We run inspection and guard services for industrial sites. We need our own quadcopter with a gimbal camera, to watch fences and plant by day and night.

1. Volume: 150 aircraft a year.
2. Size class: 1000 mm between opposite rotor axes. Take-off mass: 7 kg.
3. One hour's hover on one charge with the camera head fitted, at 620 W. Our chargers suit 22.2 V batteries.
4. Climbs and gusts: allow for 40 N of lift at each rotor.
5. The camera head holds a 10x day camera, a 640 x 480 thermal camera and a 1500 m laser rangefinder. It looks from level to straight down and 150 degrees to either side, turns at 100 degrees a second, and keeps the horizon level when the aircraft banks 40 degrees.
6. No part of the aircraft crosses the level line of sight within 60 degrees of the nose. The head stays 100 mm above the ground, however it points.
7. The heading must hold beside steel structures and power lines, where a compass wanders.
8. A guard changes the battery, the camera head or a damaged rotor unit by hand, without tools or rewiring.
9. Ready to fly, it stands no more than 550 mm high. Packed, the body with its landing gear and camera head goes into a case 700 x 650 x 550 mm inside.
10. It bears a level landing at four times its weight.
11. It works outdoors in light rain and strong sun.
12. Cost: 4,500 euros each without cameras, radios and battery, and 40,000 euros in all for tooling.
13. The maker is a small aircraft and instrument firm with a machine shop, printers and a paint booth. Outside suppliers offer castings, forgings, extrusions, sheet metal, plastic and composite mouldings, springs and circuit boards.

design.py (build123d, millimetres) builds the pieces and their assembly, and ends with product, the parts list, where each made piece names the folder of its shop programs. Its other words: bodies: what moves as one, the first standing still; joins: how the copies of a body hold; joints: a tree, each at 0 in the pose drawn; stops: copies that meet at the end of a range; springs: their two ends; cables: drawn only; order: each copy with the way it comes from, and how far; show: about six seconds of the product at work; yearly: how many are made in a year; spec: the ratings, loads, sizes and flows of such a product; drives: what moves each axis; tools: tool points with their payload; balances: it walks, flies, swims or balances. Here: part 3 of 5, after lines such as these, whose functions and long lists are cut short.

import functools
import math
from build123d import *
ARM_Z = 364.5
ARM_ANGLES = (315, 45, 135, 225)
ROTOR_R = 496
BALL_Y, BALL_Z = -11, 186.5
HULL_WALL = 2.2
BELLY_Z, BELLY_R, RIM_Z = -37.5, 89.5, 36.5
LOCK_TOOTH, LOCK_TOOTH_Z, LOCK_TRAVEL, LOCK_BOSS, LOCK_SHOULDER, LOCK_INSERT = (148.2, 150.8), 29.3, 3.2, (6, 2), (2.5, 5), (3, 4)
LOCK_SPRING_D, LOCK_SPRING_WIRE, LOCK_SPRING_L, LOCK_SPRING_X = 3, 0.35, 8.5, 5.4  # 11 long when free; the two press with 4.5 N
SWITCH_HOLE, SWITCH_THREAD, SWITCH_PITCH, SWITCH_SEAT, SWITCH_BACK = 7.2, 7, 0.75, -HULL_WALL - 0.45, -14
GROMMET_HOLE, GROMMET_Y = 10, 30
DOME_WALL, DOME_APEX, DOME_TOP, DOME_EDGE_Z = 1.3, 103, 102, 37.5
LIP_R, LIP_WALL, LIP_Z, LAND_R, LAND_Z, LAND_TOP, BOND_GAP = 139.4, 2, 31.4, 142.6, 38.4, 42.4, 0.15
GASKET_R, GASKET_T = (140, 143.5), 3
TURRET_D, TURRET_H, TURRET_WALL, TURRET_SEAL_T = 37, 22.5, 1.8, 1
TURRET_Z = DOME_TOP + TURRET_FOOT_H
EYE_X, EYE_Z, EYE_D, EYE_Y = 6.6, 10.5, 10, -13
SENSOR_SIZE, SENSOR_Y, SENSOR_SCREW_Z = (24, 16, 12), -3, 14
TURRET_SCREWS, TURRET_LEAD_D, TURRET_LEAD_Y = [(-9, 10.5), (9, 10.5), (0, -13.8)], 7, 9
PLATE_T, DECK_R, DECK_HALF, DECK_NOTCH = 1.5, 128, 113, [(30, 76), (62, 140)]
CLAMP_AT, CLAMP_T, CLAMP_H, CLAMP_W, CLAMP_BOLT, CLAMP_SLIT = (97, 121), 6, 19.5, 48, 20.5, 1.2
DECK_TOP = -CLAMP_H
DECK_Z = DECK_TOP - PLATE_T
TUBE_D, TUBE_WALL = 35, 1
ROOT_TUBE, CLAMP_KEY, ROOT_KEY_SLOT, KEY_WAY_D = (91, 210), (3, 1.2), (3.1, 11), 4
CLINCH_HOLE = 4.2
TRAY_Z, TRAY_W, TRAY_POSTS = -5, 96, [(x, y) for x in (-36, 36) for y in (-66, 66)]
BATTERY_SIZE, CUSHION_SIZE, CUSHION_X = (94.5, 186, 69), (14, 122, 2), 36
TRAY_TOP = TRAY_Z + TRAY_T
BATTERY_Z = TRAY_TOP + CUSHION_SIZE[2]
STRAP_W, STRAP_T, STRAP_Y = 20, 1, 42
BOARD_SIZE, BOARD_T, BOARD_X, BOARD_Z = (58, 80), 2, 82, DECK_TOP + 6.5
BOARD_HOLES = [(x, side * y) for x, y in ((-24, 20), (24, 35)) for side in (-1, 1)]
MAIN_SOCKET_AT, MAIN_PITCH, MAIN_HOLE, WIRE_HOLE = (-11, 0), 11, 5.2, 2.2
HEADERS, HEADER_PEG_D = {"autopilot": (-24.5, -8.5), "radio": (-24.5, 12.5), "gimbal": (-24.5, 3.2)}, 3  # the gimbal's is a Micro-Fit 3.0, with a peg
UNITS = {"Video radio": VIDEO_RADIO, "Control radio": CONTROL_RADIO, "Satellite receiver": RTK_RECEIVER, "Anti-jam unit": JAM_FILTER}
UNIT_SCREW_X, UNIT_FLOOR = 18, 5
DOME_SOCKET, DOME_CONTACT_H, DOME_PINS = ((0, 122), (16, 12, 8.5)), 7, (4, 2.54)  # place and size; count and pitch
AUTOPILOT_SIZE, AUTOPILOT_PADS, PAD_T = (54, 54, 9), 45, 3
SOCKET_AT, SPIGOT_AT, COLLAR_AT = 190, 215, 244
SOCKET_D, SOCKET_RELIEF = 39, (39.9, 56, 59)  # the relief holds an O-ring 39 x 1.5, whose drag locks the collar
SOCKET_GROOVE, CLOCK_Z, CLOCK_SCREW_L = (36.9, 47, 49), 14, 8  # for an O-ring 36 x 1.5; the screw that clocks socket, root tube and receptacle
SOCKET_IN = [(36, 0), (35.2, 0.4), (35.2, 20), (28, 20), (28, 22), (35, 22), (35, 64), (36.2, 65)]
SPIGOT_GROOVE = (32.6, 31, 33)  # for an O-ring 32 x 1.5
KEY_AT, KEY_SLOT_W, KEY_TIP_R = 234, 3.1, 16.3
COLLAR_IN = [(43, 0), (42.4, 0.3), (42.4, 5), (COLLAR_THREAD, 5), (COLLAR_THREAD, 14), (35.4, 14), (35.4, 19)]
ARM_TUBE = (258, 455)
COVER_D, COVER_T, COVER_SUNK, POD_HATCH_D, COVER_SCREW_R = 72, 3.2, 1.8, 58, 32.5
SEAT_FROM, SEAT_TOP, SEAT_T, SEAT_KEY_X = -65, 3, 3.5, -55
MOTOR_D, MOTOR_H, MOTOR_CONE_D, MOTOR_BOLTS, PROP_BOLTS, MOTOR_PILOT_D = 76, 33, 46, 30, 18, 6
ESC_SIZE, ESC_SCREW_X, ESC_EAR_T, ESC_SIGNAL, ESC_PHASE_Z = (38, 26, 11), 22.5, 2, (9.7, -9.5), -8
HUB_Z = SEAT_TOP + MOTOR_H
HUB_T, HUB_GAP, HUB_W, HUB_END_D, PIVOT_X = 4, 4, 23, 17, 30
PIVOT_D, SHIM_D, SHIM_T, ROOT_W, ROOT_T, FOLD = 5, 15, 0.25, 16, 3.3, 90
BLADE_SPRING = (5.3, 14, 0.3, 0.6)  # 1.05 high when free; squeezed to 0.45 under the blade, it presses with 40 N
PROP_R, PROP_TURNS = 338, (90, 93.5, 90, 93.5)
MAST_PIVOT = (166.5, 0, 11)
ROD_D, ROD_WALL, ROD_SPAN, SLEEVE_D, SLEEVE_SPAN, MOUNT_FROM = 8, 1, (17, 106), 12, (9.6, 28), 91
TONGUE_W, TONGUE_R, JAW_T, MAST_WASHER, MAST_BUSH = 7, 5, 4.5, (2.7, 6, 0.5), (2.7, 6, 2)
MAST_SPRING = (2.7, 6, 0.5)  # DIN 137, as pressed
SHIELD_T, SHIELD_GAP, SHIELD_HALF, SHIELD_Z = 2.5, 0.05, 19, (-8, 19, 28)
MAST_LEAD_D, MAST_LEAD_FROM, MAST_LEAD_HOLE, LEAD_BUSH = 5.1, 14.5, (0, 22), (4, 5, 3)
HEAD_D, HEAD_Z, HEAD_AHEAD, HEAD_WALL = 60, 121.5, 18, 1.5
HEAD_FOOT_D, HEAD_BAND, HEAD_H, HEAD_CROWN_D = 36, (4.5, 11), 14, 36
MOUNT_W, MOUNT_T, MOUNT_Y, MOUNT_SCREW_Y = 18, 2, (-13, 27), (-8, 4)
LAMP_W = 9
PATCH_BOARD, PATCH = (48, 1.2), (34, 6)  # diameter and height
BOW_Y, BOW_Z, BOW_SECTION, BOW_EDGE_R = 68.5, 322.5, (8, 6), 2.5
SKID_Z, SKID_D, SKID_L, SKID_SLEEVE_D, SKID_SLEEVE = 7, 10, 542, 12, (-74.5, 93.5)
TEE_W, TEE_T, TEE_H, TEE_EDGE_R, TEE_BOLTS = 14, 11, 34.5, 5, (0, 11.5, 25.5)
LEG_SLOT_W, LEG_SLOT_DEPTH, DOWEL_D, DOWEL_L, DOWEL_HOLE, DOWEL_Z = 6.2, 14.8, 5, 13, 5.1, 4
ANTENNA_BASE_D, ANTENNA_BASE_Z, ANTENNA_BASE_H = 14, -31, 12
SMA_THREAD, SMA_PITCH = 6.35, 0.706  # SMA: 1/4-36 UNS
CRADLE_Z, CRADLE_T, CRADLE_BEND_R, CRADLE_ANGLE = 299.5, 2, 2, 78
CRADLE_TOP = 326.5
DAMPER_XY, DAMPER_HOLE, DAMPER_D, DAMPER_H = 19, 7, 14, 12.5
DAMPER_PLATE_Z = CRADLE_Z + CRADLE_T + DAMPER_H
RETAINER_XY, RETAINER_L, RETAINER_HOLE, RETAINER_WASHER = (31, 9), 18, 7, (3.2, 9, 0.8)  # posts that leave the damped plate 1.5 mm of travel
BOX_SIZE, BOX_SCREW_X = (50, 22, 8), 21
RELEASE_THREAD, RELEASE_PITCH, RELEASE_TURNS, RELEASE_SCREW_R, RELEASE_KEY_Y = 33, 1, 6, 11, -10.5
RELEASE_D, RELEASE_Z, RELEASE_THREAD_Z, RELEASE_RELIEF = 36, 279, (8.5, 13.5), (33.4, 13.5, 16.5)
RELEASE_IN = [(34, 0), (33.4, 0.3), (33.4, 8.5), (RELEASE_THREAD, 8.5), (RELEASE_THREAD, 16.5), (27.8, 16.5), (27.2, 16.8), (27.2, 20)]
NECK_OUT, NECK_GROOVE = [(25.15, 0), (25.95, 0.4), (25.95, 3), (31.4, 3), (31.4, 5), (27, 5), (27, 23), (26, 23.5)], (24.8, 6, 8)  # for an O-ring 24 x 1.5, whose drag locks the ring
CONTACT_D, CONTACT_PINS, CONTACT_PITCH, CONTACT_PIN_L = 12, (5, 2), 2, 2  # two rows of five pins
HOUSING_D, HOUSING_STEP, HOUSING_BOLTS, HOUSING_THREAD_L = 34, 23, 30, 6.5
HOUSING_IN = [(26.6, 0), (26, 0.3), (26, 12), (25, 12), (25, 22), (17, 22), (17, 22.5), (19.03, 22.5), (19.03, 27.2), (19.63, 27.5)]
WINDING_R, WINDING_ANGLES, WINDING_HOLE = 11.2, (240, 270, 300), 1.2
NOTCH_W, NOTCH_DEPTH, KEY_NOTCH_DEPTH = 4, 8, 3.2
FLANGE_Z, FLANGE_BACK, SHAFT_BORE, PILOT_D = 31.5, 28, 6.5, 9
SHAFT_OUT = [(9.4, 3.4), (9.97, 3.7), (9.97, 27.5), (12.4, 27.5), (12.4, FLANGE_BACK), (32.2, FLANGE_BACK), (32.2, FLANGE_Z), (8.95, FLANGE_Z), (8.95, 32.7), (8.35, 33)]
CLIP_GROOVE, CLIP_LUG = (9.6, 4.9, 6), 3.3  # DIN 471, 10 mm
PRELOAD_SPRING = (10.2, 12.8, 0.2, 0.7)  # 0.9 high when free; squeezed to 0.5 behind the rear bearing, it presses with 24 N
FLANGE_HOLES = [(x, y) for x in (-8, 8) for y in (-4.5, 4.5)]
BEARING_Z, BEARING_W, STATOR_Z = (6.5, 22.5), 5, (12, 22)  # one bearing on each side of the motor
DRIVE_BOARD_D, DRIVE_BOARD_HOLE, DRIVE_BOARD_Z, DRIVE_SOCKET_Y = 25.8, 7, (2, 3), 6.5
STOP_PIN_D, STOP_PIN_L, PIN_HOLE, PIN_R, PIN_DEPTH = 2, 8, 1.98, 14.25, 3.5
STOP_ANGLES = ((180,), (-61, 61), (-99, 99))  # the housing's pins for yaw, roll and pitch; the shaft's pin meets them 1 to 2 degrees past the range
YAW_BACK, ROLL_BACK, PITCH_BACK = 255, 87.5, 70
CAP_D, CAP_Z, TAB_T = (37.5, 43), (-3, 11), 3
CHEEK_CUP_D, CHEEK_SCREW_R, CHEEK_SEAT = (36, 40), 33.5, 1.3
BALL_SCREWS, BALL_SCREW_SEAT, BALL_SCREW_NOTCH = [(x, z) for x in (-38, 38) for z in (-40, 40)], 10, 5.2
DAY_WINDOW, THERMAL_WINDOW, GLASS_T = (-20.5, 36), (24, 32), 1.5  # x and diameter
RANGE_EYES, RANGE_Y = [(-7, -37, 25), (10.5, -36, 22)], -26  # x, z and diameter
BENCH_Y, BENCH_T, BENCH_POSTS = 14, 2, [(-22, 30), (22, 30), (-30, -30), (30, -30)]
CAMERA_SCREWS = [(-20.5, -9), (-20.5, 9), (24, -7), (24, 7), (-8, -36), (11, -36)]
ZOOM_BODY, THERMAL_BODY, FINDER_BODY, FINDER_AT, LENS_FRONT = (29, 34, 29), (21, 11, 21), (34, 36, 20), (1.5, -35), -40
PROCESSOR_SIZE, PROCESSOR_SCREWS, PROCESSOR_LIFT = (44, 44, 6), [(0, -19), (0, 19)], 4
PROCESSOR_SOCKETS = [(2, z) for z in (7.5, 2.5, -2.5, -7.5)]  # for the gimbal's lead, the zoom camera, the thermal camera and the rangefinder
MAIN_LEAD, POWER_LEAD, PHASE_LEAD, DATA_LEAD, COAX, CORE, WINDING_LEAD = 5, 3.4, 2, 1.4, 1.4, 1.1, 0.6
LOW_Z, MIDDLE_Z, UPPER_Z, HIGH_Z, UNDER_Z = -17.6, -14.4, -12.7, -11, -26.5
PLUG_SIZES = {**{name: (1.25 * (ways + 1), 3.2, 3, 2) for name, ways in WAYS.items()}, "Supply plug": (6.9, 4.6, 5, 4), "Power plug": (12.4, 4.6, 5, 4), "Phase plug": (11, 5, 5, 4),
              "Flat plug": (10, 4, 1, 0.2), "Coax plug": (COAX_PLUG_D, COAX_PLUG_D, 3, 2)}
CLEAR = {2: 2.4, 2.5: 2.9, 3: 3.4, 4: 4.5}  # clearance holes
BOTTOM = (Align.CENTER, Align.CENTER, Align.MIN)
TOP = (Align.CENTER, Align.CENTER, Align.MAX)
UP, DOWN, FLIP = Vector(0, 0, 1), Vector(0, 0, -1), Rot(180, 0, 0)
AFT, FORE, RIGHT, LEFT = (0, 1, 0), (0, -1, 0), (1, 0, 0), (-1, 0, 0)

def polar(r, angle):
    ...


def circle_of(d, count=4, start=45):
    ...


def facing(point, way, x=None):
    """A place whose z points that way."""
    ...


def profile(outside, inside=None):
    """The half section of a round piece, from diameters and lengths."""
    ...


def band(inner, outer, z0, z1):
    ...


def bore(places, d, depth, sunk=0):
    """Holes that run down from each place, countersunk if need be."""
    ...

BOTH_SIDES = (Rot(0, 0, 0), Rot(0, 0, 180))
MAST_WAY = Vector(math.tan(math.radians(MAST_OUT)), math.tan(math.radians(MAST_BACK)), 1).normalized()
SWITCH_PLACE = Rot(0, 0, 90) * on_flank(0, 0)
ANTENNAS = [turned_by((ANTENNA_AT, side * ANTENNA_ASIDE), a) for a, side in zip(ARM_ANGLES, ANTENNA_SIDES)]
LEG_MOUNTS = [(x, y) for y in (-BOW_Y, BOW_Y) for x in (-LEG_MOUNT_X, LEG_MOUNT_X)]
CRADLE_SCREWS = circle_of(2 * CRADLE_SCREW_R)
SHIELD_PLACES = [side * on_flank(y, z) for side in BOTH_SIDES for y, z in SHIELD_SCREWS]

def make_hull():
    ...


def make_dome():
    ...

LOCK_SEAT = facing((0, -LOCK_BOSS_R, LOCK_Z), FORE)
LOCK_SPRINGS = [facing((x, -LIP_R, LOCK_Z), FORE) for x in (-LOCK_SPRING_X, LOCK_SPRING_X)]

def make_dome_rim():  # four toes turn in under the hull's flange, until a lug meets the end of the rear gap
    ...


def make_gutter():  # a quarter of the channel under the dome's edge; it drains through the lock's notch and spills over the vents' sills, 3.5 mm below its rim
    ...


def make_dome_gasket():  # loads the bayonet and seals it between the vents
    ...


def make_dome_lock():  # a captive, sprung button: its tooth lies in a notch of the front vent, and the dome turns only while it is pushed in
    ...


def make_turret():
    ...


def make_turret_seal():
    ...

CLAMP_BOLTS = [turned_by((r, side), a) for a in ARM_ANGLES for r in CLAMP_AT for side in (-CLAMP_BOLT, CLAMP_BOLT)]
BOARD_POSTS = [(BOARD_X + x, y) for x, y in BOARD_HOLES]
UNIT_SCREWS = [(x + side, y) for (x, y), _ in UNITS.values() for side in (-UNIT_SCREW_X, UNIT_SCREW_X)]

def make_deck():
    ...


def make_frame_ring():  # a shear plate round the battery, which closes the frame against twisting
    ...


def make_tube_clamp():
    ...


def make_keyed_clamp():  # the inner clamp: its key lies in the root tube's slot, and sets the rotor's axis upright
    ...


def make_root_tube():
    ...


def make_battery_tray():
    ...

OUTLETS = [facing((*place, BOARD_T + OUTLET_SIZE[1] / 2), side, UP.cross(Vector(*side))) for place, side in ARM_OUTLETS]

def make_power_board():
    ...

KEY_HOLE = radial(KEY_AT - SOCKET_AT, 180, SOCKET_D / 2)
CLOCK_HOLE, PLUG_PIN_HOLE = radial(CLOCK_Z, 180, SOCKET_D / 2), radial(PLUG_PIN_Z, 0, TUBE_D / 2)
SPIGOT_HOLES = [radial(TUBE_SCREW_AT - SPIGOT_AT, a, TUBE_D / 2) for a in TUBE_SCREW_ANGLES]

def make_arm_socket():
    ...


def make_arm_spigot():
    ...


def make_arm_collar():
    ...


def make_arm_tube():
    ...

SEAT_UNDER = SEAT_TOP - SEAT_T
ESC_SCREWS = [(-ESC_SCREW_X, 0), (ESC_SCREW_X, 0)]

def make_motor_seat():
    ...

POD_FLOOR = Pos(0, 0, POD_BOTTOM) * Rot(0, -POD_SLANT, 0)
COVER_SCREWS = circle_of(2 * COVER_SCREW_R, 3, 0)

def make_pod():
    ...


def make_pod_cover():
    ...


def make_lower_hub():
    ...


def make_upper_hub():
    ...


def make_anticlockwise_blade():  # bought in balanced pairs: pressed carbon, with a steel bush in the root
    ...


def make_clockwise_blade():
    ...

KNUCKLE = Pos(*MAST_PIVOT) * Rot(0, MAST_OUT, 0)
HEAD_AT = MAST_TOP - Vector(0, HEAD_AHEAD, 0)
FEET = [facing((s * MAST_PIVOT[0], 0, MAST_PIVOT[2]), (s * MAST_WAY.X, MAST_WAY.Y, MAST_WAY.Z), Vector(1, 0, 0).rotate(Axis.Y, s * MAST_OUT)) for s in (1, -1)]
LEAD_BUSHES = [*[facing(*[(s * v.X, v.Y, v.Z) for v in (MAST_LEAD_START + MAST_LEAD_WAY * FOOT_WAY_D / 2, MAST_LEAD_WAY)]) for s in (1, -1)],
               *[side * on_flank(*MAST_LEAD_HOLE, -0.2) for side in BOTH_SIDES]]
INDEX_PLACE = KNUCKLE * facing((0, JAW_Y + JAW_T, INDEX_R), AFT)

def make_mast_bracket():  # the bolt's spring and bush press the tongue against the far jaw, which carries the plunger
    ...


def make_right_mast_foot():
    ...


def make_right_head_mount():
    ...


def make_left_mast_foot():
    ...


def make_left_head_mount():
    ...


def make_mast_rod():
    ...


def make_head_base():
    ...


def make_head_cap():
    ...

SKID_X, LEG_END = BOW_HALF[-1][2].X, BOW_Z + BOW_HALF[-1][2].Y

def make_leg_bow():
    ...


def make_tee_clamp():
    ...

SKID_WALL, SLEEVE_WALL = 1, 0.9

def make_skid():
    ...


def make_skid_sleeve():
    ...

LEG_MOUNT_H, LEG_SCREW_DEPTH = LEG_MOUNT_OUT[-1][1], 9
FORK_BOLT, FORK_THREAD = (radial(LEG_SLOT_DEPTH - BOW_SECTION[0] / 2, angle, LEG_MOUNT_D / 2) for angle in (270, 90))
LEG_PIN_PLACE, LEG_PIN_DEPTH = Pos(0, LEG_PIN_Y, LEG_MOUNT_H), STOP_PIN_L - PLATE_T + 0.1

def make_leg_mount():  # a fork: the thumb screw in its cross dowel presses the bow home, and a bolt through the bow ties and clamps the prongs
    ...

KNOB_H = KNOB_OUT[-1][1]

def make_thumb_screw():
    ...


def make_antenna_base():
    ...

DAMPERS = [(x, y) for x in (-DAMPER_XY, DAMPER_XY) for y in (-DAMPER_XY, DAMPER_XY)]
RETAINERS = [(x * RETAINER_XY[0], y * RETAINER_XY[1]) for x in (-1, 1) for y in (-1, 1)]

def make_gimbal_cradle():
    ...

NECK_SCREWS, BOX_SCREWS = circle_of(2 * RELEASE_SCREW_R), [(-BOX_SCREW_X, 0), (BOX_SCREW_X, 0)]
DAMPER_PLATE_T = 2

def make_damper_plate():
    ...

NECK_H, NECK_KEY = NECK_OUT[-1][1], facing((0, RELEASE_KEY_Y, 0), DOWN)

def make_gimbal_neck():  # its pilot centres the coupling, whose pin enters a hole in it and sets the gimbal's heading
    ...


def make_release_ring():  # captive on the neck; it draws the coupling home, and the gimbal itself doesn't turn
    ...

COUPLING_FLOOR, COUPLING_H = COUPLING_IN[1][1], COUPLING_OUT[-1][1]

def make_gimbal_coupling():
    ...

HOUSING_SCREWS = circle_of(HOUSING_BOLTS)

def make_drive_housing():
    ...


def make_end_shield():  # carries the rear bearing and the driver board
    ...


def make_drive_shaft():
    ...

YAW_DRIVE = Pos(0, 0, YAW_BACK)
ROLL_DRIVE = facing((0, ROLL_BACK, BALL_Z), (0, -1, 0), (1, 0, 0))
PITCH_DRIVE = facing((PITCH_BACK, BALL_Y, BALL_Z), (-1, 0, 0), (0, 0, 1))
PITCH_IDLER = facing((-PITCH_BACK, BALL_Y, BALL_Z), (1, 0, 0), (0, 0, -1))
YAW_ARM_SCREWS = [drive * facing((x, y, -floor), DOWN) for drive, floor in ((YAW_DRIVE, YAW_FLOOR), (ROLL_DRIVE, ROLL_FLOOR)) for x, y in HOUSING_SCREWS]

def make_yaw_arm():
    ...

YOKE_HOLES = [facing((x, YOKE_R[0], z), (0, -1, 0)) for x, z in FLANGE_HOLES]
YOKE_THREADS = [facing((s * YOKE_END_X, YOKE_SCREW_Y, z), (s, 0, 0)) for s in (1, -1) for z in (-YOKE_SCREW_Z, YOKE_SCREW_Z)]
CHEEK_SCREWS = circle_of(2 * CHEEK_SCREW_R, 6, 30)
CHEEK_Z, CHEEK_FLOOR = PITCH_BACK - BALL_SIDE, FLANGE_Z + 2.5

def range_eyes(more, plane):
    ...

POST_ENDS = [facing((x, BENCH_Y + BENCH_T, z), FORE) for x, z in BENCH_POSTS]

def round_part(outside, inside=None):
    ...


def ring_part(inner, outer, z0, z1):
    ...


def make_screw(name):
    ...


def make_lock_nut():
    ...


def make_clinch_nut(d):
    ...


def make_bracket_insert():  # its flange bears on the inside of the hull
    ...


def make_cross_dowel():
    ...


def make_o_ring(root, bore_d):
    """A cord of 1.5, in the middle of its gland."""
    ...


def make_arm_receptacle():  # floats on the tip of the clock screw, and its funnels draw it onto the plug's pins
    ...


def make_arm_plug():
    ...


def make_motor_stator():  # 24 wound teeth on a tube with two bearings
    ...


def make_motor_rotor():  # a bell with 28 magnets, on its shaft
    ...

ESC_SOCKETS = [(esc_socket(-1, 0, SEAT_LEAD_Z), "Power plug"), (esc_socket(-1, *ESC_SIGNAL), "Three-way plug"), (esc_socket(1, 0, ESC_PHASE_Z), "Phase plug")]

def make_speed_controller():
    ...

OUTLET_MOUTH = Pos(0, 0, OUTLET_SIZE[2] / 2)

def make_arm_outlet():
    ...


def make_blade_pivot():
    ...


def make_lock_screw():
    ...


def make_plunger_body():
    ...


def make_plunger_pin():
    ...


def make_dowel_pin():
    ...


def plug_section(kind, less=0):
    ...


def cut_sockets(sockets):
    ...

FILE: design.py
def make_plug(kind):
    width, height, inside, outside = PLUG_SIZES[kind]
    with BuildPart() as plug:
        extrude(plug_section(kind), -inside)
        extrude(plug_section(kind), outside)
        if kind == "Coax plug":
            bore([Pos(0, 0, outside)], COAX + 0.2, outside)
        else:
            Box(width - 1, height - 0.8, outside, align=BOTTOM, mode=Mode.SUBTRACT)
    return plug.part


def make_unit(size, sockets=(), threads=(), wells=(), pins=()):
    """A cased electronic unit, with keyed sockets and coax jacks; it has threads or spring pins in its underside, or wells for screws from above."""
    with BuildPart() as unit:
        with BuildSketch():
            RectangleRounded(*size[:2], 2.5)
        extrude(amount=size[2])
        chamfer(unit.faces().sort_by(Axis.Z)[-1].edges(), 0.8)
        if threads:
            bore([facing((x, y, 0), DOWN) for x, y in threads], 2.5, 5)
        if wells:
            bore([Pos(x, y, size[2]) for x, y in wells], 5.2, size[2] - UNIT_FLOOR)
            bore([Pos(x, y, UNIT_FLOOR) for x, y in wells], CLEAR[2.5], UNIT_FLOOR)
        for x, y, length in pins:
            with Locations((x, y)):
                Cylinder(0.6, length, align=TOP)
        cut_sockets(sockets)
    return unit.part


def make_cushion():
    with BuildPart() as cushion:
        Box(*CUSHION_SIZE, align=BOTTOM)
    return cushion.part


def make_strap():
    w, h = BATTERY_SIZE[0], BATTERY_Z + BATTERY_SIZE[2] - TRAY_Z
    with BuildPart() as strap:
        with BuildSketch(Plane.XZ):
            RectangleRounded(w + 2 * STRAP_T, h + 2 * STRAP_T, STRAP_T)
            Rectangle(w, h, mode=Mode.SUBTRACT)
        extrude(amount=STRAP_W / 2, both=True)
    return strap.part


MAIN_PLUG = (10, 21, 14)  # XT90


def make_main_socket():
    with BuildPart() as socket:
        Box(*MAIN_PLUG, align=BOTTOM)
        with Locations((0, 0, 3)):
            Box(MAIN_PLUG[0] - 2, MAIN_PLUG[1] - 2, MAIN_PLUG[2], align=BOTTOM, mode=Mode.SUBTRACT)
        with GridLocations(0, MAIN_PITCH, 1, 2):
            Cylinder(MAIN_HOLE / 2 - 0.1, BOARD_T + 1, align=TOP)
    return socket.part


def make_battery_plug():
    with BuildPart() as plug:
        Box(*MAIN_PLUG[:2], 12, align=BOTTOM)
        Box(MAIN_PLUG[0] - 1.95, MAIN_PLUG[1] - 1.95, MAIN_PLUG[2] - 3.5, align=TOP)
    return plug.part


def make_switch():
    with BuildPart() as switch:
        revolve(profile([(9.5, SWITCH_BACK), (9.5, SWITCH_SEAT), (SWITCH_THREAD, SWITCH_SEAT), (SWITCH_THREAD, 3), (4, 3), (4, 5)]), Axis.Z)
    return switch.part


def make_switch_nut():
    with BuildPart() as nut:
        with BuildSketch():
            RegularPolygon(5, 6, major_radius=False)
            Circle(SWITCH_THREAD / 2, mode=Mode.SUBTRACT)
        extrude(amount=2)
    return nut.part


def make_twin_sensor():
    with BuildPart() as sensor:
        Box(SENSOR_SIZE[0] - 0.2, *SENSOR_SIZE[1:])
        bore([facing((s * SENSOR_SIZE[0] / 2, 0, SENSOR_SCREW_Z - EYE_Z), (s, 0, 0)) for s in (-1, 1)], 2, 4.5)
    return sensor.part


def make_lamp():
    with BuildPart() as lamp:
        Cylinder(HEAD_D / 2 + 0.3, HEAD_BAND[1] - HEAD_BAND[0] - 1.1, align=BOTTOM)
        with Locations((HEAD_D / 2, 0)):
            Box(7, LAMP_W, HEAD_D, mode=Mode.INTERSECT)
        with Locations(*[(PATCH_BOARD[0] / 2 + 1, y, 1 + PATCH_BOARD[1]) for y in (-1.3, 1.3)]):  # its legs lie on the antenna's board
            Box(6, 0.5, 0.5, align=BOTTOM)
    return lamp.part


def make_sma_jack():
    with BuildPart() as jack:
        revolve(profile([(SMA_THREAD, -8), (SMA_THREAD, 5), (3, 5), (3, 6)]), Axis.Z)
        with BuildSketch():
            RegularPolygon(4, 6, major_radius=False)
        extrude(amount=-3)
    return jack.part


def make_antenna(shape):
    with BuildPart() as antenna:
        revolve(profile(shape), Axis.Z)
        bore([Pos(0, 0, 0)], SMA_THREAD, 5.5)
    return antenna.part


SHORT_ANTENNA = [(2, -57), (3.4, -56), (3.4, -22), (5, -22), (5, -20.5), (4.2, -20), (4.2, -16), (5, -15.5), (5, -13.5), (6, -13.5), (8, -6), (8, 0)]
LONG_ANTENNA = [(2.4, -171.5), (4, -170.5), (4.4, -137), (10, -112), (10, -21), (8, -20), (8, -17), (9.4, -16), (9.4, -13), (8.6, -12), (8.6, 0)]


def make_damper():
    low, high = -CRADLE_T, DAMPER_H + DAMPER_PLATE_T
    return round_part([(7, low - 1.5), (9.5, low), (DAMPER_HOLE, low), (DAMPER_HOLE, 0), (11, 0), (DAMPER_D, 2), (DAMPER_D, 4.5), (11.5, DAMPER_H / 2), (DAMPER_D, DAMPER_H - 4.5), (DAMPER_D, DAMPER_H - 2),
                       (11, DAMPER_H), (DAMPER_HOLE, DAMPER_H), (DAMPER_HOLE, high), (9.5, high), (3, high + 2.5), (2.5, high + 7.5)])


def make_skid_plug():
    stem = SKID_D - 2 * SKID_WALL + 0.5
    return round_part([(7, -8), (stem, -7), (stem, 0), (SKID_D, 0), (SKID_D, 1.4), (8.5, 2.2)])


def make_wave_spring(inner, outer, t, height):
    r, bow = outer / 2 + 0.1, height - t
    with BuildPart() as spring:
        with BuildSketch(Plane.XZ):
            with BuildLine():
                ThreePointArc((-r, 0), (0, bow), (r, 0))
                Line((r, 0), (r, t))
                ThreePointArc((r, t), (0, bow + t), (-r, t))
                Line((-r, t), (-r, 0))
            make_face()
        extrude(amount=r, both=True)
        revolve(band(inner, outer, -t, 2 * height), Axis.Z, mode=Mode.INTERSECT)
    return spring.part


def make_grommet():
    lip = GROMMET_HOLE + 3
    return round_part([(lip, -1), (lip, 0), (GROMMET_HOLE, 0), (GROMMET_HOLE, HULL_WALL), (lip, HULL_WALL), (lip, HULL_WALL + 1)], [(5.5, -1), (5.5, HULL_WALL + 1)])


CONTACT_H = DAMPER_PLATE_Z + DAMPER_PLATE_T - CONTACT_PIN_L - (YAW_BACK + FLANGE_Z + COUPLING_FLOOR)

def make_release_contact():  # its ear lies on the coupling's key pin, so that its spring pins meet the pads under the controller
    with BuildPart() as contact:
        with BuildSketch():
            with Locations((0, RELEASE_KEY_Y / 2)):
                SlotCenterToCenter(-RELEASE_KEY_Y, 4, rotation=90)
            with Locations((0, RELEASE_KEY_Y)):
                Circle(STOP_PIN_D / 2 + 0.03, mode=Mode.SUBTRACT)
        extrude(amount=1)
        revolve(profile([(PILOT_D - 0.1, -0.8), (PILOT_D - 0.1, 0), (CONTACT_D, 0), (CONTACT_D, CONTACT_H)]), Axis.Z)
        bore([Pos(0, 0, CONTACT_H - 5)], SHAFT_BORE, CONTACT_H)
        with Locations((0, 0, CONTACT_H)):
            with GridLocations(CONTACT_PITCH, CONTACT_PITCH, *CONTACT_PINS):
                Cylinder(0.45, CONTACT_PIN_L, align=BOTTOM)
    return contact.part


def make_torque_stator():
    with BuildPart() as stator:
        revolve(band(22, HOUSING_IN[3][0] - 0.04, *STATOR_Z), Axis.Z)
        with PolarLocations(9.5, 12):
            with Locations((0, 0, sum(STATOR_Z) / 2)):
                Box(3.4, 3.2, STATOR_Z[1] - STATOR_Z[0] - 1)
    return stator.part


def make_circlip():
    root, _, face = CLIP_GROOVE
    with BuildPart() as clip:
        with BuildSketch(Plane.XY.offset(face)):
            Circle(root / 2 + CLIP_LUG)
            Rectangle(7, 20, align=(Align.CENTER, Align.MIN), mode=Mode.INTERSECT)
            with Locations((0, -0.3)):
                Circle(root / 2 + 1.5)
            Circle(root / 2, mode=Mode.SUBTRACT)
            Rectangle(1, 20, align=(Align.CENTER, Align.MIN), mode=Mode.SUBTRACT)
            with Locations((-2, 6.2), (2, 6.2)):
                Circle(0.75, mode=Mode.SUBTRACT)
        extrude(amount=-1)
    return clip.part


FLAT_W, FLAT_L, FLAT_IN = PLUG_SIZES["Flat plug"][:3]
DRIVE_SOCKETS = [(Pos(0, side * DRIVE_SOCKET_Y, DRIVE_BOARD_Z[0] - FLAT_IN) * FLIP, "Flat plug") for side in (-1, 1)]  # for the lead through the shaft, and for the one that leaves by the notch


def make_drive_board():  # keyed in the housing, and held by its rubber feet once the drive is screwed down; its plugs and the windings' solder pads are on its back
    back, face = DRIVE_BOARD_Z
    with BuildPart() as board:
        with BuildSketch(Plane.XY.offset(back)):
            Circle(DRIVE_BOARD_D / 2)
            Rectangle(NOTCH_W - 0.1, HOUSING_D / 2 - 1, align=(Align.CENTER, Align.MAX))
            Circle(DRIVE_BOARD_HOLE / 2, mode=Mode.SUBTRACT)
            with Locations(*[polar(WINDING_R, angle) for angle in WINDING_ANGLES]):
                Circle(WINDING_LEAD / 2 + 0.1, mode=Mode.SUBTRACT)
        extrude(amount=face - back)
        with GridLocations(21, 6, 2, 2):
            Cylinder(1.25, back, align=BOTTOM)
        with Locations(*[place for place, _ in DRIVE_SOCKETS]):
            Box(FLAT_W + 1.2, FLAT_L + 1.8, FLAT_IN, align=TOP)
            Box(2 * CORE + 0.4, FLAT_L, FLAT_IN, align=(Align.CENTER, Align.MAX, Align.MAX), mode=Mode.SUBTRACT)
        cut_sockets(DRIVE_SOCKETS)
    return board.part


def make_camera(x, body, lens_d, front):
    """A camera on the bench: its body, its lens barrel, and two threads in its back."""
    with BuildPart() as camera:
        with Locations((x, BENCH_Y, 0)):
            Box(*body, align=(Align.CENTER, Align.MAX, Align.CENTER))
        with Locations(facing((x, front, 0), (0, 1, 0))):
            Cylinder(body[0] / 2 - 1, BENCH_Y - front - 1, align=BOTTOM)
            Cylinder(lens_d / 2, 16, align=BOTTOM)
        bore([facing((x, front, 0), (0, -1, 0))], lens_d - 5, 1.5)
        bore([facing((at, BENCH_Y, z), (0, 1, 0)) for at, z in CAMERA_SCREWS if at == x], 2, 4)
    return camera.part


def make_rangefinder():
    with BuildPart() as finder:
        with Locations((FINDER_AT[0], BENCH_Y, FINDER_AT[1])):
            Box(*FINDER_BODY, align=(Align.CENTER, Align.MAX, Align.CENTER))
        with Locations(*[facing((x, RANGE_Y + 4, z), (0, -1, 0)) for x, z, _ in RANGE_EYES]):
            Cylinder(7.5, 3, align=BOTTOM)
        bore([facing((x, BENCH_Y, z), (0, 1, 0)) for x, z in CAMERA_SCREWS[4:]], 2, 4)
    return finder.part


def make_range_window():
    with BuildPart() as window:
        extrude(range_eyes(-0.2, Plane.XZ.offset(-RANGE_Y)), GLASS_T)
    return window.part


PROCESSOR_PLUGS = [(Pos(x, -z, PROCESSOR_LIFT - FLAT_IN) * FLIP, "Flat plug") for x, z in PROCESSOR_SOCKETS]


def make_processor():  # two bars lead its heat to the bench
    with BuildPart() as processor:
        with Locations((0, 0, PROCESSOR_LIFT)):
            Box(*PROCESSOR_SIZE[:2], 1.5, align=BOTTOM)
            Box(26, 26, PROCESSOR_SIZE[2], align=BOTTOM)
        with Locations(*PROCESSOR_SCREWS):
            Cylinder(2.5, PROCESSOR_LIFT, align=BOTTOM)
        with GridLocations(31, 0, 2, 1):
            Box(4, 36, PROCESSOR_LIFT, align=BOTTOM)
        with Locations(*[place for place, _ in PROCESSOR_PLUGS]):
            Box(FLAT_W + 1.2, FLAT_L + 1.8, FLAT_IN, align=TOP)
        cut_sockets(PROCESSOR_PLUGS)
        bore([Pos(x, y, PROCESSOR_LIFT + 1.5) for x, y in PROCESSOR_SCREWS], CLEAR[2], PROCESSOR_LIFT + 1.5)
    return processor.part


# ---------------------------------------------------------------- places

BODY = Pos(0, 0, ARM_Z)
ARMS = [BODY * Rot(0, 0, a) for a in ARM_ANGLES]
PODS = [arm * Pos(ROTOR_R, 0, 0) for arm in ARMS]
HUBS = [pod * Pos(0, 0, HUB_Z) * Rot(0, 0, turn) for pod, turn in zip(PODS, PROP_TURNS)]
ROOTS = [hub * side * Pos(PIVOT_X, 0, HUB_T + HUB_GAP - SHIM_T - ROOT_T / 2) for hub in HUBS for side in BOTH_SIDES]
SIDES = [BODY * side for side in BOTH_SIDES]
KNUCKLES = [Pos(s * MAST_PIVOT[0], 0, ARM_Z + MAST_PIVOT[2]) for s in (1, -1)]
MAST_WAYS = [Vector(s * MAST_WAY.X, MAST_WAY.Y, MAST_WAY.Z) for s in (1, -1)]
HEADS_AT = [BODY * Pos(s * HEAD_AT.X, HEAD_AT.Y, HEAD_AT.Z) for s in (1, -1)]
TURRET = BODY * Pos(0, 0, TURRET_Z)
BOARD = BODY * Pos(BOARD_X, 0, BOARD_Z)
TEES = [Pos(x, y, SKID_Z) for x in (SKID_X, -SKID_X) for y in (-BOW_Y, BOW_Y)]
SKIDS = [facing((x, 0, SKID_Z), (0, 1, 0), (1, 0, 0)) for x in (SKID_X, -SKID_X)]
AERIALS = [BODY * Pos(x, y, ANTENNA_BASE_Z) for x, y in ANTENNAS]
BALL = Pos(0, BALL_Y, BALL_Z)
BENCH = BALL * facing((0, BENCH_Y + BENCH_T, 0), (0, -1, 0), (1, 0, 0))
PROCESSOR = BALL * facing((0, BENCH_Y + BENCH_T, 0), AFT, RIGHT)
DRIVES = [YAW_DRIVE, ROLL_DRIVE, PITCH_DRIVE, PITCH_IDLER]
COUPLING, RELEASE = YAW_DRIVE * Pos(0, 0, FLANGE_Z), Pos(0, 0, RELEASE_Z)
NECK = Pos(0, 0, DAMPER_PLATE_Z - NECK_H)
LEG_MOUNT_Z = ARM_Z + DECK_Z - LEG_MOUNT_H
POSTS = [Pos(x, y, LEG_MOUNT_Z) * Rot(0, 0, 180 * (y > 0)) for x, y in LEG_MOUNTS]
PLUNGERS = [side * INDEX_PLACE for side in SIDES]
MAST_BUSHES = [side * KNUCKLE * facing((0, -TONGUE_W / 2, 0), FORE) for side in SIDES]
GUTTER_ANGLES = (0, 90, 180, 270)
RETAINER_TOP = CRADLE_Z + RETAINER_L
UNIT_HOLES = [(-UNIT_SCREW_X, 0), (UNIT_SCREW_X, 0)]
DOME_CONTACT_Z = LAND_Z - DOME_CONTACT_H
SPRING_PINS = [(0, (n - (DOME_PINS[0] - 1) / 2) * DOME_PINS[1], DOME_CONTACT_Z - CLAMP_H - PLATE_T - DOME_SOCKET[1][2]) for n in range(DOME_PINS[0])]
# The cased units: place in the body, size and fixing
CASES = {**{name: (Pos(*place, DECK_TOP), size, {"wells": UNIT_HOLES}) for name, (place, size) in UNITS.items()},
         "Flight controller": (Pos(0, 0, DECK_TOP + PAD_T), AUTOPILOT_SIZE, {}), "Dome socket": (Pos(*DOME_SOCKET[0], CLAMP_H + PLATE_T), DOME_SOCKET[1], {}),
         "Dome contact": (Pos(*DOME_SOCKET[0], DOME_CONTACT_Z), (*DOME_SOCKET[1][:2], DOME_CONTACT_H), {"pins": SPRING_PINS}),
         "Gimbal controller": (Pos(0, 0, DAMPER_PLATE_Z + DAMPER_PLATE_T - ARM_Z), BOX_SIZE, {"threads": BOX_SCREWS})}
BOX_LEAD_Z = CASES["Gimbal controller"][0].position.Z + BOX_SIZE[2] / 2
DOME_LEAD_Z = CLAMP_H + PLATE_T + 3


def case_socket(unit, side, along, z, kind):
    """A socket in one side of a cased unit, that far from the side's middle: the unit, the place in the body, and the kind of plug."""
    place, size, _ = CASES[unit]
    x, y = (v * length / 2 if v else along for v, length in zip(side[:2], size))
    return unit, facing((place.position.X + x, place.position.Y + y, z), side, UP.cross(Vector(*side))), kind + " plug"


PILOT, VIDEO, CONTROL, RECEIVER, FILTER = "Flight controller", *UNITS
SOCKETS = {
    **{f"pilot, arm {k}": case_socket(PILOT, side, y, HIGH_Z, "Three-way") for k, (side, y) in enumerate(((RIGHT, -22), (RIGHT, 22), (LEFT, 22), (LEFT, -22)), 1)},
    "pilot, supply": case_socket(PILOT, RIGHT, HEADERS["autopilot"][1], HIGH_Z, "Six-way"), "pilot, switch": case_socket(PILOT, RIGHT, 12, MIDDLE_Z, "Two-way"),
    "pilot, turret": case_socket(PILOT, LEFT, 15, MIDDLE_Z, "Four-way"), "pilot, video": case_socket(PILOT, LEFT, 8, MIDDLE_Z, "Four-way"),
    "pilot, control": case_socket(PILOT, LEFT, -12, MIDDLE_Z, "Three-way"), "pilot, receiver": case_socket(PILOT, AFT, 0, UPPER_Z, "Four-way"),
    **{f"pilot, mast {k}": case_socket(PILOT, FORE, x, HIGH_Z, "Four-way") for k, x in ((1, 14), (2, -14))},
    "video, pilot": case_socket(VIDEO, RIGHT, -14, MIDDLE_Z, "Four-way"), "video, supply": case_socket(VIDEO, RIGHT, -7.5, UPPER_Z, "Two-way"),
    "video, gimbal": case_socket(VIDEO, RIGHT, -0.5, UPPER_Z, "Six-way"), "control, pilot": case_socket(CONTROL, RIGHT, 10, MIDDLE_Z, "Three-way"),
    **{f"radio, antenna {k}": case_socket(radio, LEFT, y, MIDDLE_Z, "Coax") for k, (radio, y) in enumerate(((CONTROL, 6), (VIDEO, -6), (VIDEO, 6), (CONTROL, -6)), 1)},
    "receiver, pilot": case_socket(RECEIVER, FORE, 0, UPPER_Z, "Four-way"),
    "receiver, supply": case_socket(RECEIVER, LEFT, -8, UPPER_Z, "Two-way"), "filter, supply": case_socket(FILTER, LEFT, 8, UPPER_Z, "Two-way"),
    **{f"filter, mast {k}": case_socket(FILTER, FORE, x, MIDDLE_Z, "Coax") for k, x in ((1, 8), (2, -8))},
    **{f"{name} {k}": case_socket(unit, LEFT, side * y, UPPER_Z, "Coax") for name, unit, side in (("filter, out", FILTER, 1), ("receiver, in", RECEIVER, -1)) for k, y in ((1, 2), (2, -3))},
    "gimbal, supply": case_socket("Gimbal controller", AFT, 7, BOX_LEAD_Z, "Supply"), "gimbal, video": case_socket("Gimbal controller", AFT, -4.5, BOX_LEAD_Z, "Six-way"),
    "dome, turret": case_socket("Dome contact", RIGHT, 0, DOME_CONTACT_Z + 3, "Four-way"), "dome, pilot": case_socket("Dome socket", LEFT, 0, DOME_LEAD_Z, "Four-way"),
}
# Every plug: the copy that it sits in, its place and its kind
PLUGGED = [*[(f"{unit}-1", BODY * place, kind) for unit, place, kind in SOCKETS.values()],
           *[(f"Arm outlet-{k}", BOARD * outlet * OUTLET_MOUTH, "Power plug") for k, outlet in enumerate(OUTLETS, 1)],
           *[(f"Speed controller-{k}", pod * Pos(0, 0, SEAT_UNDER) * place, kind) for k, pod in enumerate(PODS, 1) for place, kind in ESC_SOCKETS],
           *[(f"Drive board-{k}", drive * place, kind) for k, drive in enumerate(DRIVES[:3], 1) for place, kind in DRIVE_SOCKETS],
           *[("Video processor-1", PROCESSOR * place, kind) for place, kind in PROCESSOR_PLUGS]]


def cased(unit):
    place, size, fixing = CASES[unit]
    return BODY * place * make_unit(size, [(place.inverse() * opening, kind) for name, opening, kind in SOCKETS.values() if name == unit], **fixing)


def on_arms(r, keyed=False):
    """Places along the four arms, with z outward. Arms that turn clockwise have their key below, so they can't be swapped."""
    return [arm * Pos(r, 0, 0) * Rot(0, 90, 0) * Rot(0, 0, 180 * (keyed and k % 2)) for k, arm in enumerate(ARMS)]


def back_of_bench(points, out=0):
    return [BALL * facing((x, BENCH_Y + BENCH_T + out, z), AFT) for x, z in points]


def on_cheeks(half):
    """The cheeks' screws that go into the ball's front (-1) or rear (1)."""
    return [drive * Pos(x, y, CHEEK_Z - CHEEK_SEAT) * FLIP for drive in DRIVES[2:] for x, y in CHEEK_SCREWS if y * half > 0]


# Each screw: its standard, and the places of its copies. Those that go into metal without a lock nut, and the thumb screws, are set with removable thread locker, which is not listed as a join
SCREWS = {
    "Clamp bolt": ("ISO4762 M3x45", [BODY * Pos(x, y, CLAMP_H + PLATE_T) for x, y in CLAMP_BOLTS]),
    "Tray screw": ("ISO10642 M2.5x6", [BODY * Pos(x, y, TRAY_TOP) for x, y in TRAY_POSTS]),
    "Board screw": ("ISO7380 M3x6", [BOARD * Pos(x, y, BOARD_T) for x, y in BOARD_HOLES]),
    "Unit screw": ("ISO7380 M2.5x8", [BODY * Pos(x, y, DECK_TOP + UNIT_FLOOR) for x, y in UNIT_SCREWS]),
    "Leg mount screw": ("ISO7380 M4x8", [BODY * Pos(x, y, DECK_TOP) for x, y in LEG_MOUNTS]),
    "Fork bolt": ("ISO4762 M2.5x14", [post * FORK_BOLT for post in POSTS]),
    "Tee bolt": ("ISO4762 M2.5x18", [tee * facing((s * TEE_W / 2, 0, z), (s, 0, 0)) for tee, s in zip(TEES, (1, 1, -1, -1)) for z in TEE_BOLTS]),
    "Key screw": ("ISO4026 M3x3", [*[place * KEY_HOLE * Pos(0, 0, KEY_TIP_R + 3 - SOCKET_D / 2) for place in on_arms(SOCKET_AT, True)], *[pod * Pos(SEAT_KEY_X, 0, TUBE_D / 2 - 0.1) for pod in PODS]]),
    "Clock screw": (f"ISO4026 M3x{CLOCK_SCREW_L}", [place * CLOCK_HOLE * Pos(0, 0, -0.1) for place in on_arms(SOCKET_AT, True)]),
    "Tube screw": ("ISO7380 M2.5x4", [place * hole for place in on_arms(SPIGOT_AT) for hole in SPIGOT_HOLES]),
    "Motor screw": ("ISO10642 M3x8", [pod * Pos(x, y, SEAT_UNDER) * FLIP for pod in PODS for x, y in circle_of(MOTOR_BOLTS)]),
    "Controller screw": ("ISO7380 M2.5x5", [pod * Pos(x, y, SEAT_UNDER - ESC_EAR_T) * FLIP for pod in PODS for x, y in ESC_SCREWS]),
    "Cover screw": ("TAPPING 2.2x6.5", [pod * POD_FLOOR * Pos(x, y, COVER_SUNK - 1.3) * FLIP for pod in PODS for x, y in COVER_SCREWS]),
    "Hub screw": ("ISO7380 M3x18", [hub * Pos(x, y, 2 * HUB_T + HUB_GAP) for hub in HUBS for x, y in circle_of(PROP_BOLTS)]),
    "Bracket screw": ("ISO7380 M3x6", [BODY * place * Pos(0, 0, SHIELD_GAP + SHIELD_T) for place in SHIELD_PLACES]),
    "Mast bolt": ("ISO4762 M2.5x14", [bush * Pos(0, 0, MAST_BUSH[2] + MAST_SPRING[2]) for bush in MAST_BUSHES]),
    "Head screw": ("TAPPING 2.2x6.5", [head * Pos(0, y, -MOUNT_T) * FLIP for head in HEADS_AT for y in MOUNT_SCREW_Y]),
    "Turret screw": ("TAPPING 2.2x6.5", [BODY * Pos(x, y, DOME_TOP - DOME_WALL) * FLIP for x, y in TURRET_SCREWS]),
    "Sensor screw": ("ISO10642 M2x8", [TURRET * facing((s * (TURRET_D / 2 - 1.2), SENSOR_Y, SENSOR_SCREW_Z), (s, 0, 0)) for s in (-1, 1)]),
    "Cradle screw": ("ISO7380 M3x8", [Pos(x, y, CRADLE_TOP - CRADLE_T) * FLIP for x, y in CRADLE_SCREWS]),
    "Neck screw": ("ISO10642 M2.5x6", [Pos(x, y, DAMPER_PLATE_Z + DAMPER_PLATE_T) for x, y in NECK_SCREWS]),
    "Box screw": ("ISO7380 M2.5x5", [Pos(x, y, DAMPER_PLATE_Z) * FLIP for x, y in BOX_SCREWS]),
    "Retainer screw": ("ISO7380 M3x6", [Pos(x, y, RETAINER_TOP + RETAINER_WASHER[2]) for x, y in RETAINERS]),
    "Flange screw": ("ISO10642 M2.5x6", [*[COUPLING * Pos(x, y, COUPLING_FLOOR) for x, y in FLANGE_HOLES], *[drive * Pos(x, y, CHEEK_FLOOR) for drive in DRIVES[2:] for x, y in FLANGE_HOLES]]),
    "Yoke screw": ("ISO10642 M2.5x8", [BALL * hole for hole in YOKE_HOLES]),
    "Housing screw": ("ISO10642 M2x8", [*YAW_ARM_SCREWS, *[drive * Pos(x, y, CAP_Z[0]) * FLIP for drive in DRIVES[2:] for x, y in HOUSING_SCREWS]]),
    "Tab screw": ("ISO10642 M2x8", [BALL * hole * Pos(0, 0, TAB_T) for hole in YOKE_THREADS]),
    "Cheek screw": ("TAPPING 2.2x6.5", on_cheeks(-1)),
    "Rear cheek screw": ("ISO7045 M2x6", on_cheeks(1)),
    "Ball screw": ("TAPPING 2.2x16", [BALL * facing((x, BALL_SCREW_SEAT, z), (0, 1, 0)) for x, z in BALL_SCREWS]),
    "Bench screw": ("ISO7045 M2x6", [BALL * post * Pos(0, 0, BENCH_T) for post in POST_ENDS]),
    "Camera screw": ("ISO7045 M2x5", back_of_bench(CAMERA_SCREWS)),
    "Processor screw": ("ISO7045 M2x8", back_of_bench(PROCESSOR_SCREWS, PROCESSOR_LIFT + 1.5)),
}


def at(places, piece):
    return [place * piece for place in places]


def screws(name):
    return at(SCREWS[name][1], make_screw(SCREWS[name][0]))


def plugs(name):
    return at([place for _, place, kind in PLUGGED if kind == name], make_plug(name))


if __name__ == "__main__":
    bearings = [drive * Pos(0, 0, z) for drive in DRIVES for z in BEARING_Z]
    pins = [*[drive * Pos(0, PIN_R, FLANGE_Z - STOP_PIN_L) for drive in DRIVES[:3]],
            *[drive * Pos(*polar(PIN_R, 90 + angle), HOUSING_STEP - PIN_DEPTH) for drive, angles in zip(DRIVES, STOP_ANGLES) for angle in angles]]
    keys = [*[place * PLUG_PIN_HOLE * Pos(0, 0, -STOP_PIN_L - 0.3) for place in on_arms(SPIGOT_AT, True)], *[post * LEG_PIN_PLACE * Pos(0, 0, -LEG_PIN_DEPTH) for post in POSTS],
            COUPLING * Pos(0, RELEASE_KEY_Y, 0.1)]
    assembly = Compound(children=[
        BODY * make_hull(),  # Hull-1
        *at([BODY * Rot(0, 0, angle) for angle in GUTTER_ANGLES], make_gutter()),  # Gutter
        *at([BODY * place for place in SHIELD_PLACES], make_bracket_insert()),  # Bracket insert
        BODY * Pos(0, GROMMET_Y, BELLY_Z) * make_grommet(),  # Grommet-1
        BODY * SWITCH_PLACE * make_switch(),  # Arming switch-1
        BODY * SWITCH_PLACE * make_switch_nut(),  # Switch nut-1
        *at(AERIALS, make_antenna_base()),  # Antenna base
        *at(AERIALS, make_sma_jack()),  # Antenna jack
        *at([AERIALS[k] * Pos(0, 0, -3) for k in (0, 3)], make_antenna(SHORT_ANTENNA)),  # Control antenna
        *at([AERIALS[k] * Pos(0, 0, -3) for k in (1, 2)], make_antenna(LONG_ANTENNA)),  # Video antenna
        BODY * Pos(0, 0, DECK_Z) * make_deck(),  # Deck-1
        BODY * Pos(0, 0, CLAMP_H) * make_frame_ring(),  # Frame ring-1
        *at([place * Rot(0, 0, 90) for place in on_arms(CLAMP_AT[0] - CLAMP_T / 2, True)], make_keyed_clamp()),  # Keyed clamp
        *at([place * Rot(0, 0, 90) for place in on_arms(CLAMP_AT[1] - CLAMP_T / 2)], make_tube_clamp()),  # Tube clamp
        *at([BODY * Pos(x, y, DECK_Z) * FLIP for x, y in CLAMP_BOLTS], make_clinch_nut(3)),  # Clinch nut
        *at([BODY * Pos(x, y, DECK_Z) * FLIP for x, y in UNIT_SCREWS], make_clinch_nut(2.5)),  # Unit nut
        *screws("Clamp bolt"),  # Clamp bolt
        *at([BODY * Pos(x, y, DECK_Z) for x, y in TRAY_POSTS], ring_part(2.5, CLINCH_HOLE, 0, TRAY_Z - DECK_Z)),  # Tray standoff
        *at([BODY * Pos(x, y, DECK_Z) for x, y in BOARD_POSTS], ring_part(3, CLINCH_HOLE, 0, BOARD_Z - DECK_Z)),  # Board standoff
        *at([BODY * Pos(x, y, DECK_TOP) * FLIP for x, y in CRADLE_SCREWS], ring_part(3, CLINCH_HOLE, 0, ARM_Z + DECK_TOP - CRADLE_TOP)),  # Cradle standoff
        BODY * Pos(0, 0, TRAY_Z) * make_battery_tray(),  # Battery tray-1
        *screws("Tray screw"),  # Tray screw
        *at([BODY * Pos(x, 0, TRAY_TOP) for x in (-CUSHION_X, CUSHION_X)], make_cushion()),  # Cushion strip
        BODY * Pos(0, 0, BATTERY_Z) * make_unit(BATTERY_SIZE),  # Battery-1
        *at([BODY * Pos(0, y, (TRAY_Z + BATTERY_Z + BATTERY_SIZE[2]) / 2) for y in (-STRAP_Y, STRAP_Y)], make_strap()),  # Battery strap
        BOARD * make_power_board(),  # Power board-1
        *screws("Board screw"),  # Board screw
        BOARD * Pos(*MAIN_SOCKET_AT, BOARD_T) * make_main_socket(),  # Main socket-1
        *at([BOARD * outlet for outlet in OUTLETS], make_arm_outlet()),  # Arm outlet
        BOARD * Pos(*MAIN_SOCKET_AT, BOARD_T + MAIN_PLUG[2]) * make_battery_plug(),  # Battery plug-1
        *at([BODY * Pos(x, y, DECK_TOP) for x, y in circle_of(AUTOPILOT_PADS * math.sqrt(2))], round_part([(8, 0), (8, PAD_T)])),  # Gel pad
        cased("Flight controller"),  # Flight controller-1
        cased("Video radio"),  # Video radio-1
        cased("Control radio"),  # Control radio-1
        cased("Satellite receiver"),  # Satellite receiver-1
        cased("Anti-jam unit"),  # Anti-jam unit-1
        cased("Dome socket"),  # Dome socket-1
        cased("Dome contact"),  # Dome contact-1
        *plugs("Two-way plug"),  # Two-way plug
        *plugs("Three-way plug"),  # Three-way plug
        *plugs("Four-way plug"),  # Four-way plug
        *plugs("Six-way plug"),  # Six-way plug
        *plugs("Supply plug"),  # Supply plug
        *plugs("Power plug"),  # Power plug
        *plugs("Phase plug"),  # Phase plug
        *plugs("Flat plug"),  # Flat plug
        *plugs("Coax plug"),  # Coax plug
        *screws("Unit screw"),  # Unit screw
        *at(on_arms(ROOT_TUBE[0], True), make_root_tube()),  # Root tube
        *at(on_arms(SOCKET_AT, True), make_arm_socket()),  # Arm socket
        *at(on_arms(SOCKET_AT + sum(SOCKET_GROOVE[1:]) / 2), make_o_ring(SOCKET_GROOVE[0], SOCKET_D + 0.25)),  # Stub seal
        *at(on_arms(SOCKET_AT, True), make_arm_receptacle()),  # Arm receptacle
        *screws("Clock screw"),  # Clock screw
        *at(on_arms(SPIGOT_AT, True), make_arm_spigot()),  # Arm spigot
        *at(on_arms(SPIGOT_AT, True), make_arm_plug()),  # Arm plug
        *at(keys, make_dowel_pin()),  # Key pin
        *at(on_arms(SPIGOT_AT + sum(SPIGOT_GROOVE[1:]) / 2), make_o_ring(SPIGOT_GROOVE[0], SOCKET_IN[-2][0])),  # Arm seal
        *at(on_arms(SOCKET_AT + SOCKET_RELIEF[1] + 1), make_o_ring(SOCKET_RELIEF[0], COLLAR_IN[1][0])),  # Collar ring
        *at(on_arms(COLLAR_AT), make_arm_collar()),  # Arm collar
        *at(on_arms(ARM_TUBE[0]), make_arm_tube()),  # Arm tube
        *screws("Key screw"),  # Key screw
        *screws("Tube screw"),  # Tube screw
        *at(PODS, make_motor_seat()),  # Motor seat
        *at(PODS, make_pod()),  # Pod
        *at([pod * POD_FLOOR * Pos(0, 0, COVER_SUNK) for pod in PODS], make_pod_cover()),  # Pod cover
        *screws("Cover screw"),  # Cover screw
        *at([pod * Pos(0, 0, SEAT_TOP) for pod in PODS], make_motor_stator()),  # Motor stator
        *at([hub * Pos(0, 0, -MOTOR_H) for hub in HUBS], make_motor_rotor()),  # Motor rotor
        *screws("Motor screw"),  # Motor screw
        *at([pod * Pos(0, 0, SEAT_UNDER) for pod in PODS], make_speed_controller()),  # Speed controller
        *screws("Controller screw"),  # Controller screw
        *at(HUBS, make_lower_hub()),  # Lower hub
        *at([hub * Pos(0, 0, HUB_T + HUB_GAP) for hub in HUBS], make_upper_hub()),  # Upper hub
        *screws("Hub screw"),  # Hub screw
        *at(ROOTS[0:2] + ROOTS[4:6], make_anticlockwise_blade()),  # Anticlockwise blade
        *at(ROOTS[2:4] + ROOTS[6:8], make_clockwise_blade()),  # Clockwise blade

        *at([root * Pos(0, 0, ROOT_T / 2 + SHIM_T - HUB_GAP) for root in ROOTS], make_wave_spring(*BLADE_SPRING)),  # Blade spring
        *at([root * Pos(0, 0, ROOT_T / 2) for root in ROOTS], ring_part(PIVOT_D + 0.2, SHIM_D, 0, SHIM_T)),  # Blade washer
        *at([root * Pos(0, 0, ROOT_T / 2 + SHIM_T + HUB_T) for root in ROOTS], make_blade_pivot()),  # Blade pivot
        *at(SIDES, make_mast_bracket()),  # Mast bracket
        *screws("Bracket screw"),  # Bracket screw
        BODY * FEET[0] * make_right_mast_foot(),  # Right mast foot-1
        BODY * FEET[1] * make_left_mast_foot(),  # Left mast foot-1
        *screws("Mast bolt"),  # Mast bolt
        *at([BODY * place for place in LEAD_BUSHES], ring_part(*LEAD_BUSH[:2], 0, LEAD_BUSH[2])),  # Lead bush
        *at(MAST_BUSHES, ring_part(*MAST_BUSH[:2], 0, MAST_BUSH[2])),  # Mast bush
        *at([bush * Pos(0, 0, MAST_BUSH[2]) for bush in MAST_BUSHES], ring_part(*MAST_SPRING[:2], 0, MAST_SPRING[2])),  # Mast spring
        *at(PLUNGERS, make_plunger_body()),  # Plunger body
        *at(PLUNGERS, make_plunger_pin()),  # Plunger pin
        *at([side * KNUCKLE * facing((0, TONGUE_W / 2, 0), AFT) for side in SIDES], ring_part(*MAST_WASHER[:2], 0, MAST_WASHER[2])),  # Mast washer
        *at([facing(knuckle.position + way * ROD_SPAN[0], way) for knuckle, way in zip(KNUCKLES, MAST_WAYS)], make_mast_rod()),  # Mast rod
        BODY * make_right_head_mount(),  # Right head mount-1
        BODY * make_left_head_mount(),  # Left head mount-1
        *at(HEADS_AT, make_head_base()),  # Head base
        *at(HEADS_AT, make_head_cap()),  # Head cap
        *screws("Head screw"),  # Head screw
        *at([head * Pos(0, 0, HEAD_BAND[0] + 1) for head in HEADS_AT], round_part([(PATCH_BOARD[0], 0), PATCH_BOARD, (PATCH[0], PATCH_BOARD[1]), PATCH])),  # Satellite antenna
        *at([head * side * Pos(0, 0, HEAD_BAND[0]) for head in HEADS_AT for side in BOTH_SIDES], make_lamp()),  # Head lamp
        BODY * make_dome(),  # Dome-1
        BODY * make_dome_rim(),  # Dome rim-1
        BODY * Pos(0, 0, LAND_Z - GASKET_T) * make_dome_gasket(),  # Dome gasket-1
        BODY * LOCK_SEAT * ring_part(2, LOCK_INSERT[0], -LOCK_INSERT[1], 0),  # Lock insert-1
        BODY * make_dome_lock(),  # Dome lock-1
        *at([BODY * place for place in LOCK_SPRINGS], ring_part(LOCK_SPRING_D - 2 * LOCK_SPRING_WIRE, LOCK_SPRING_D, 0, LOCK_SPRING_L)),  # Lock spring
        BODY * LOCK_SEAT * make_lock_screw(),  # Lock screw-1
        TURRET * make_turret(),  # Turret-1
        BODY * Pos(0, 0, DOME_TOP - 0.15) * make_turret_seal(),  # Turret seal-1
        *screws("Turret screw"),  # Turret screw
        TURRET * Pos(0, SENSOR_Y, EYE_Z) * make_twin_sensor(),  # Turret sensor-1
        *screws("Sensor screw"),  # Sensor screw
        *at([TURRET * facing((x, EYE_Y, EYE_Z), (0, -1, 0)) for x in (-EYE_X, EYE_X)], round_part([(EYE_D, 0), (EYE_D, 1)])),  # Turret window
        *at(POSTS, make_leg_mount()),  # Leg mount
        *screws("Fork bolt"),  # Fork bolt
        *screws("Leg mount screw"),  # Leg mount screw
        *at([Pos(0, y, BOW_Z) for y in (-BOW_Y, BOW_Y)], make_leg_bow()),  # Leg bow
        *at([Pos(x, y, LEG_MOUNT_Z + DOWEL_Z) for x, y in LEG_MOUNTS], make_cross_dowel()),  # Cross dowel
        *at([Pos(x, y, BOW_Z - BOW_SECTION[0] / 2 - KNOB_H) for x, y in LEG_MOUNTS], make_thumb_screw()),  # Thumb screw
        *at(TEES, make_tee_clamp()),  # Tee clamp
        *screws("Tee bolt"),  # Tee bolt
        *at([place * Pos(0, 0, -TEE_W) * FLIP for place in SCREWS["Tee bolt"][1]], make_lock_nut()),  # Tee nut
        *at([skid * Pos(0, 0, -SKID_L / 2) for skid in SKIDS], make_skid()),  # Skid
        *at([skid * Pos(0, 0, SKID_SLEEVE[0]) for skid in SKIDS], make_skid_sleeve()),  # Skid sleeve
        *at([skid * end * Pos(0, 0, SKID_L / 2) for skid in SKIDS for end in (Pos(), FLIP)], make_skid_plug()),  # Skid plug
        Pos(0, 0, CRADLE_Z) * Rot(0, 0, 45) * make_gimbal_cradle(),  # Gimbal cradle-1
        *screws("Cradle screw"),  # Cradle screw
        *at([Pos(x, y, CRADLE_Z) for x, y in RETAINERS], ring_part(3, CLINCH_HOLE, 0, RETAINER_L)),  # Retainer post
        *at([Pos(x, y, RETAINER_TOP) for x, y in RETAINERS], ring_part(*RETAINER_WASHER[:2], 0, RETAINER_WASHER[2])),  # Retainer washer
        *screws("Retainer screw"),  # Retainer screw
        *at([Pos(x, y, CRADLE_Z + CRADLE_T) for x, y in DAMPERS], make_damper()),  # Damper
        Pos(0, 0, DAMPER_PLATE_Z) * make_damper_plate(),  # Damper plate-1
        cased("Gimbal controller"),  # Gimbal controller-1
        *screws("Box screw"),  # Box screw
        NECK * make_gimbal_neck(),  # Gimbal neck-1
        *screws("Neck screw"),  # Neck screw
        NECK * Pos(0, 0, sum(NECK_GROOVE[1:]) / 2) * make_o_ring(NECK_GROOVE[0], RELEASE_IN[-1][0]),  # Neck ring-1
        RELEASE * make_release_ring(),  # Release ring-1
        COUPLING * make_gimbal_coupling(),  # Gimbal coupling-1
        COUPLING * Pos(0, 0, COUPLING_FLOOR) * make_release_contact(),  # Release contact-1
        *at(DRIVES, make_drive_housing()),  # Drive housing
        *at(DRIVES, make_end_shield()),  # End shield
        *at(DRIVES, make_drive_shaft()),  # Drive shaft
        *at(bearings, ring_part(13.3, 19, 0, BEARING_W)),  # Bearing outer ring
        *at(bearings, ring_part(10, 12.9, 0, BEARING_W)),  # Bearing inner ring
        *at(DRIVES[:3], make_torque_stator()),  # Torque stator
        *at(DRIVES[:3], ring_part(10, 15, STATOR_Z[0] + 0.3, STATOR_Z[1] - 0.3)),  # Torque rotor
        *at([drive * Pos(0, 0, CLIP_GROOVE[2]) for drive in DRIVES], make_wave_spring(*PRELOAD_SPRING)),  # Preload spring
        *at(DRIVES, make_circlip()),  # Circlip
        *at(DRIVES[:3], ring_part(10, 14, SHAFT_OUT[0][1], CLIP_GROOVE[1])),  # Encoder magnet
        *at(DRIVES[:3], make_drive_board()),  # Drive board
        *at(pins, make_dowel_pin()),  # Stop pin
        *screws("Flange screw"),  # Flange screw
        *screws("Housing screw"),  # Housing screw
        make_yaw_arm(),  # Yaw arm-1
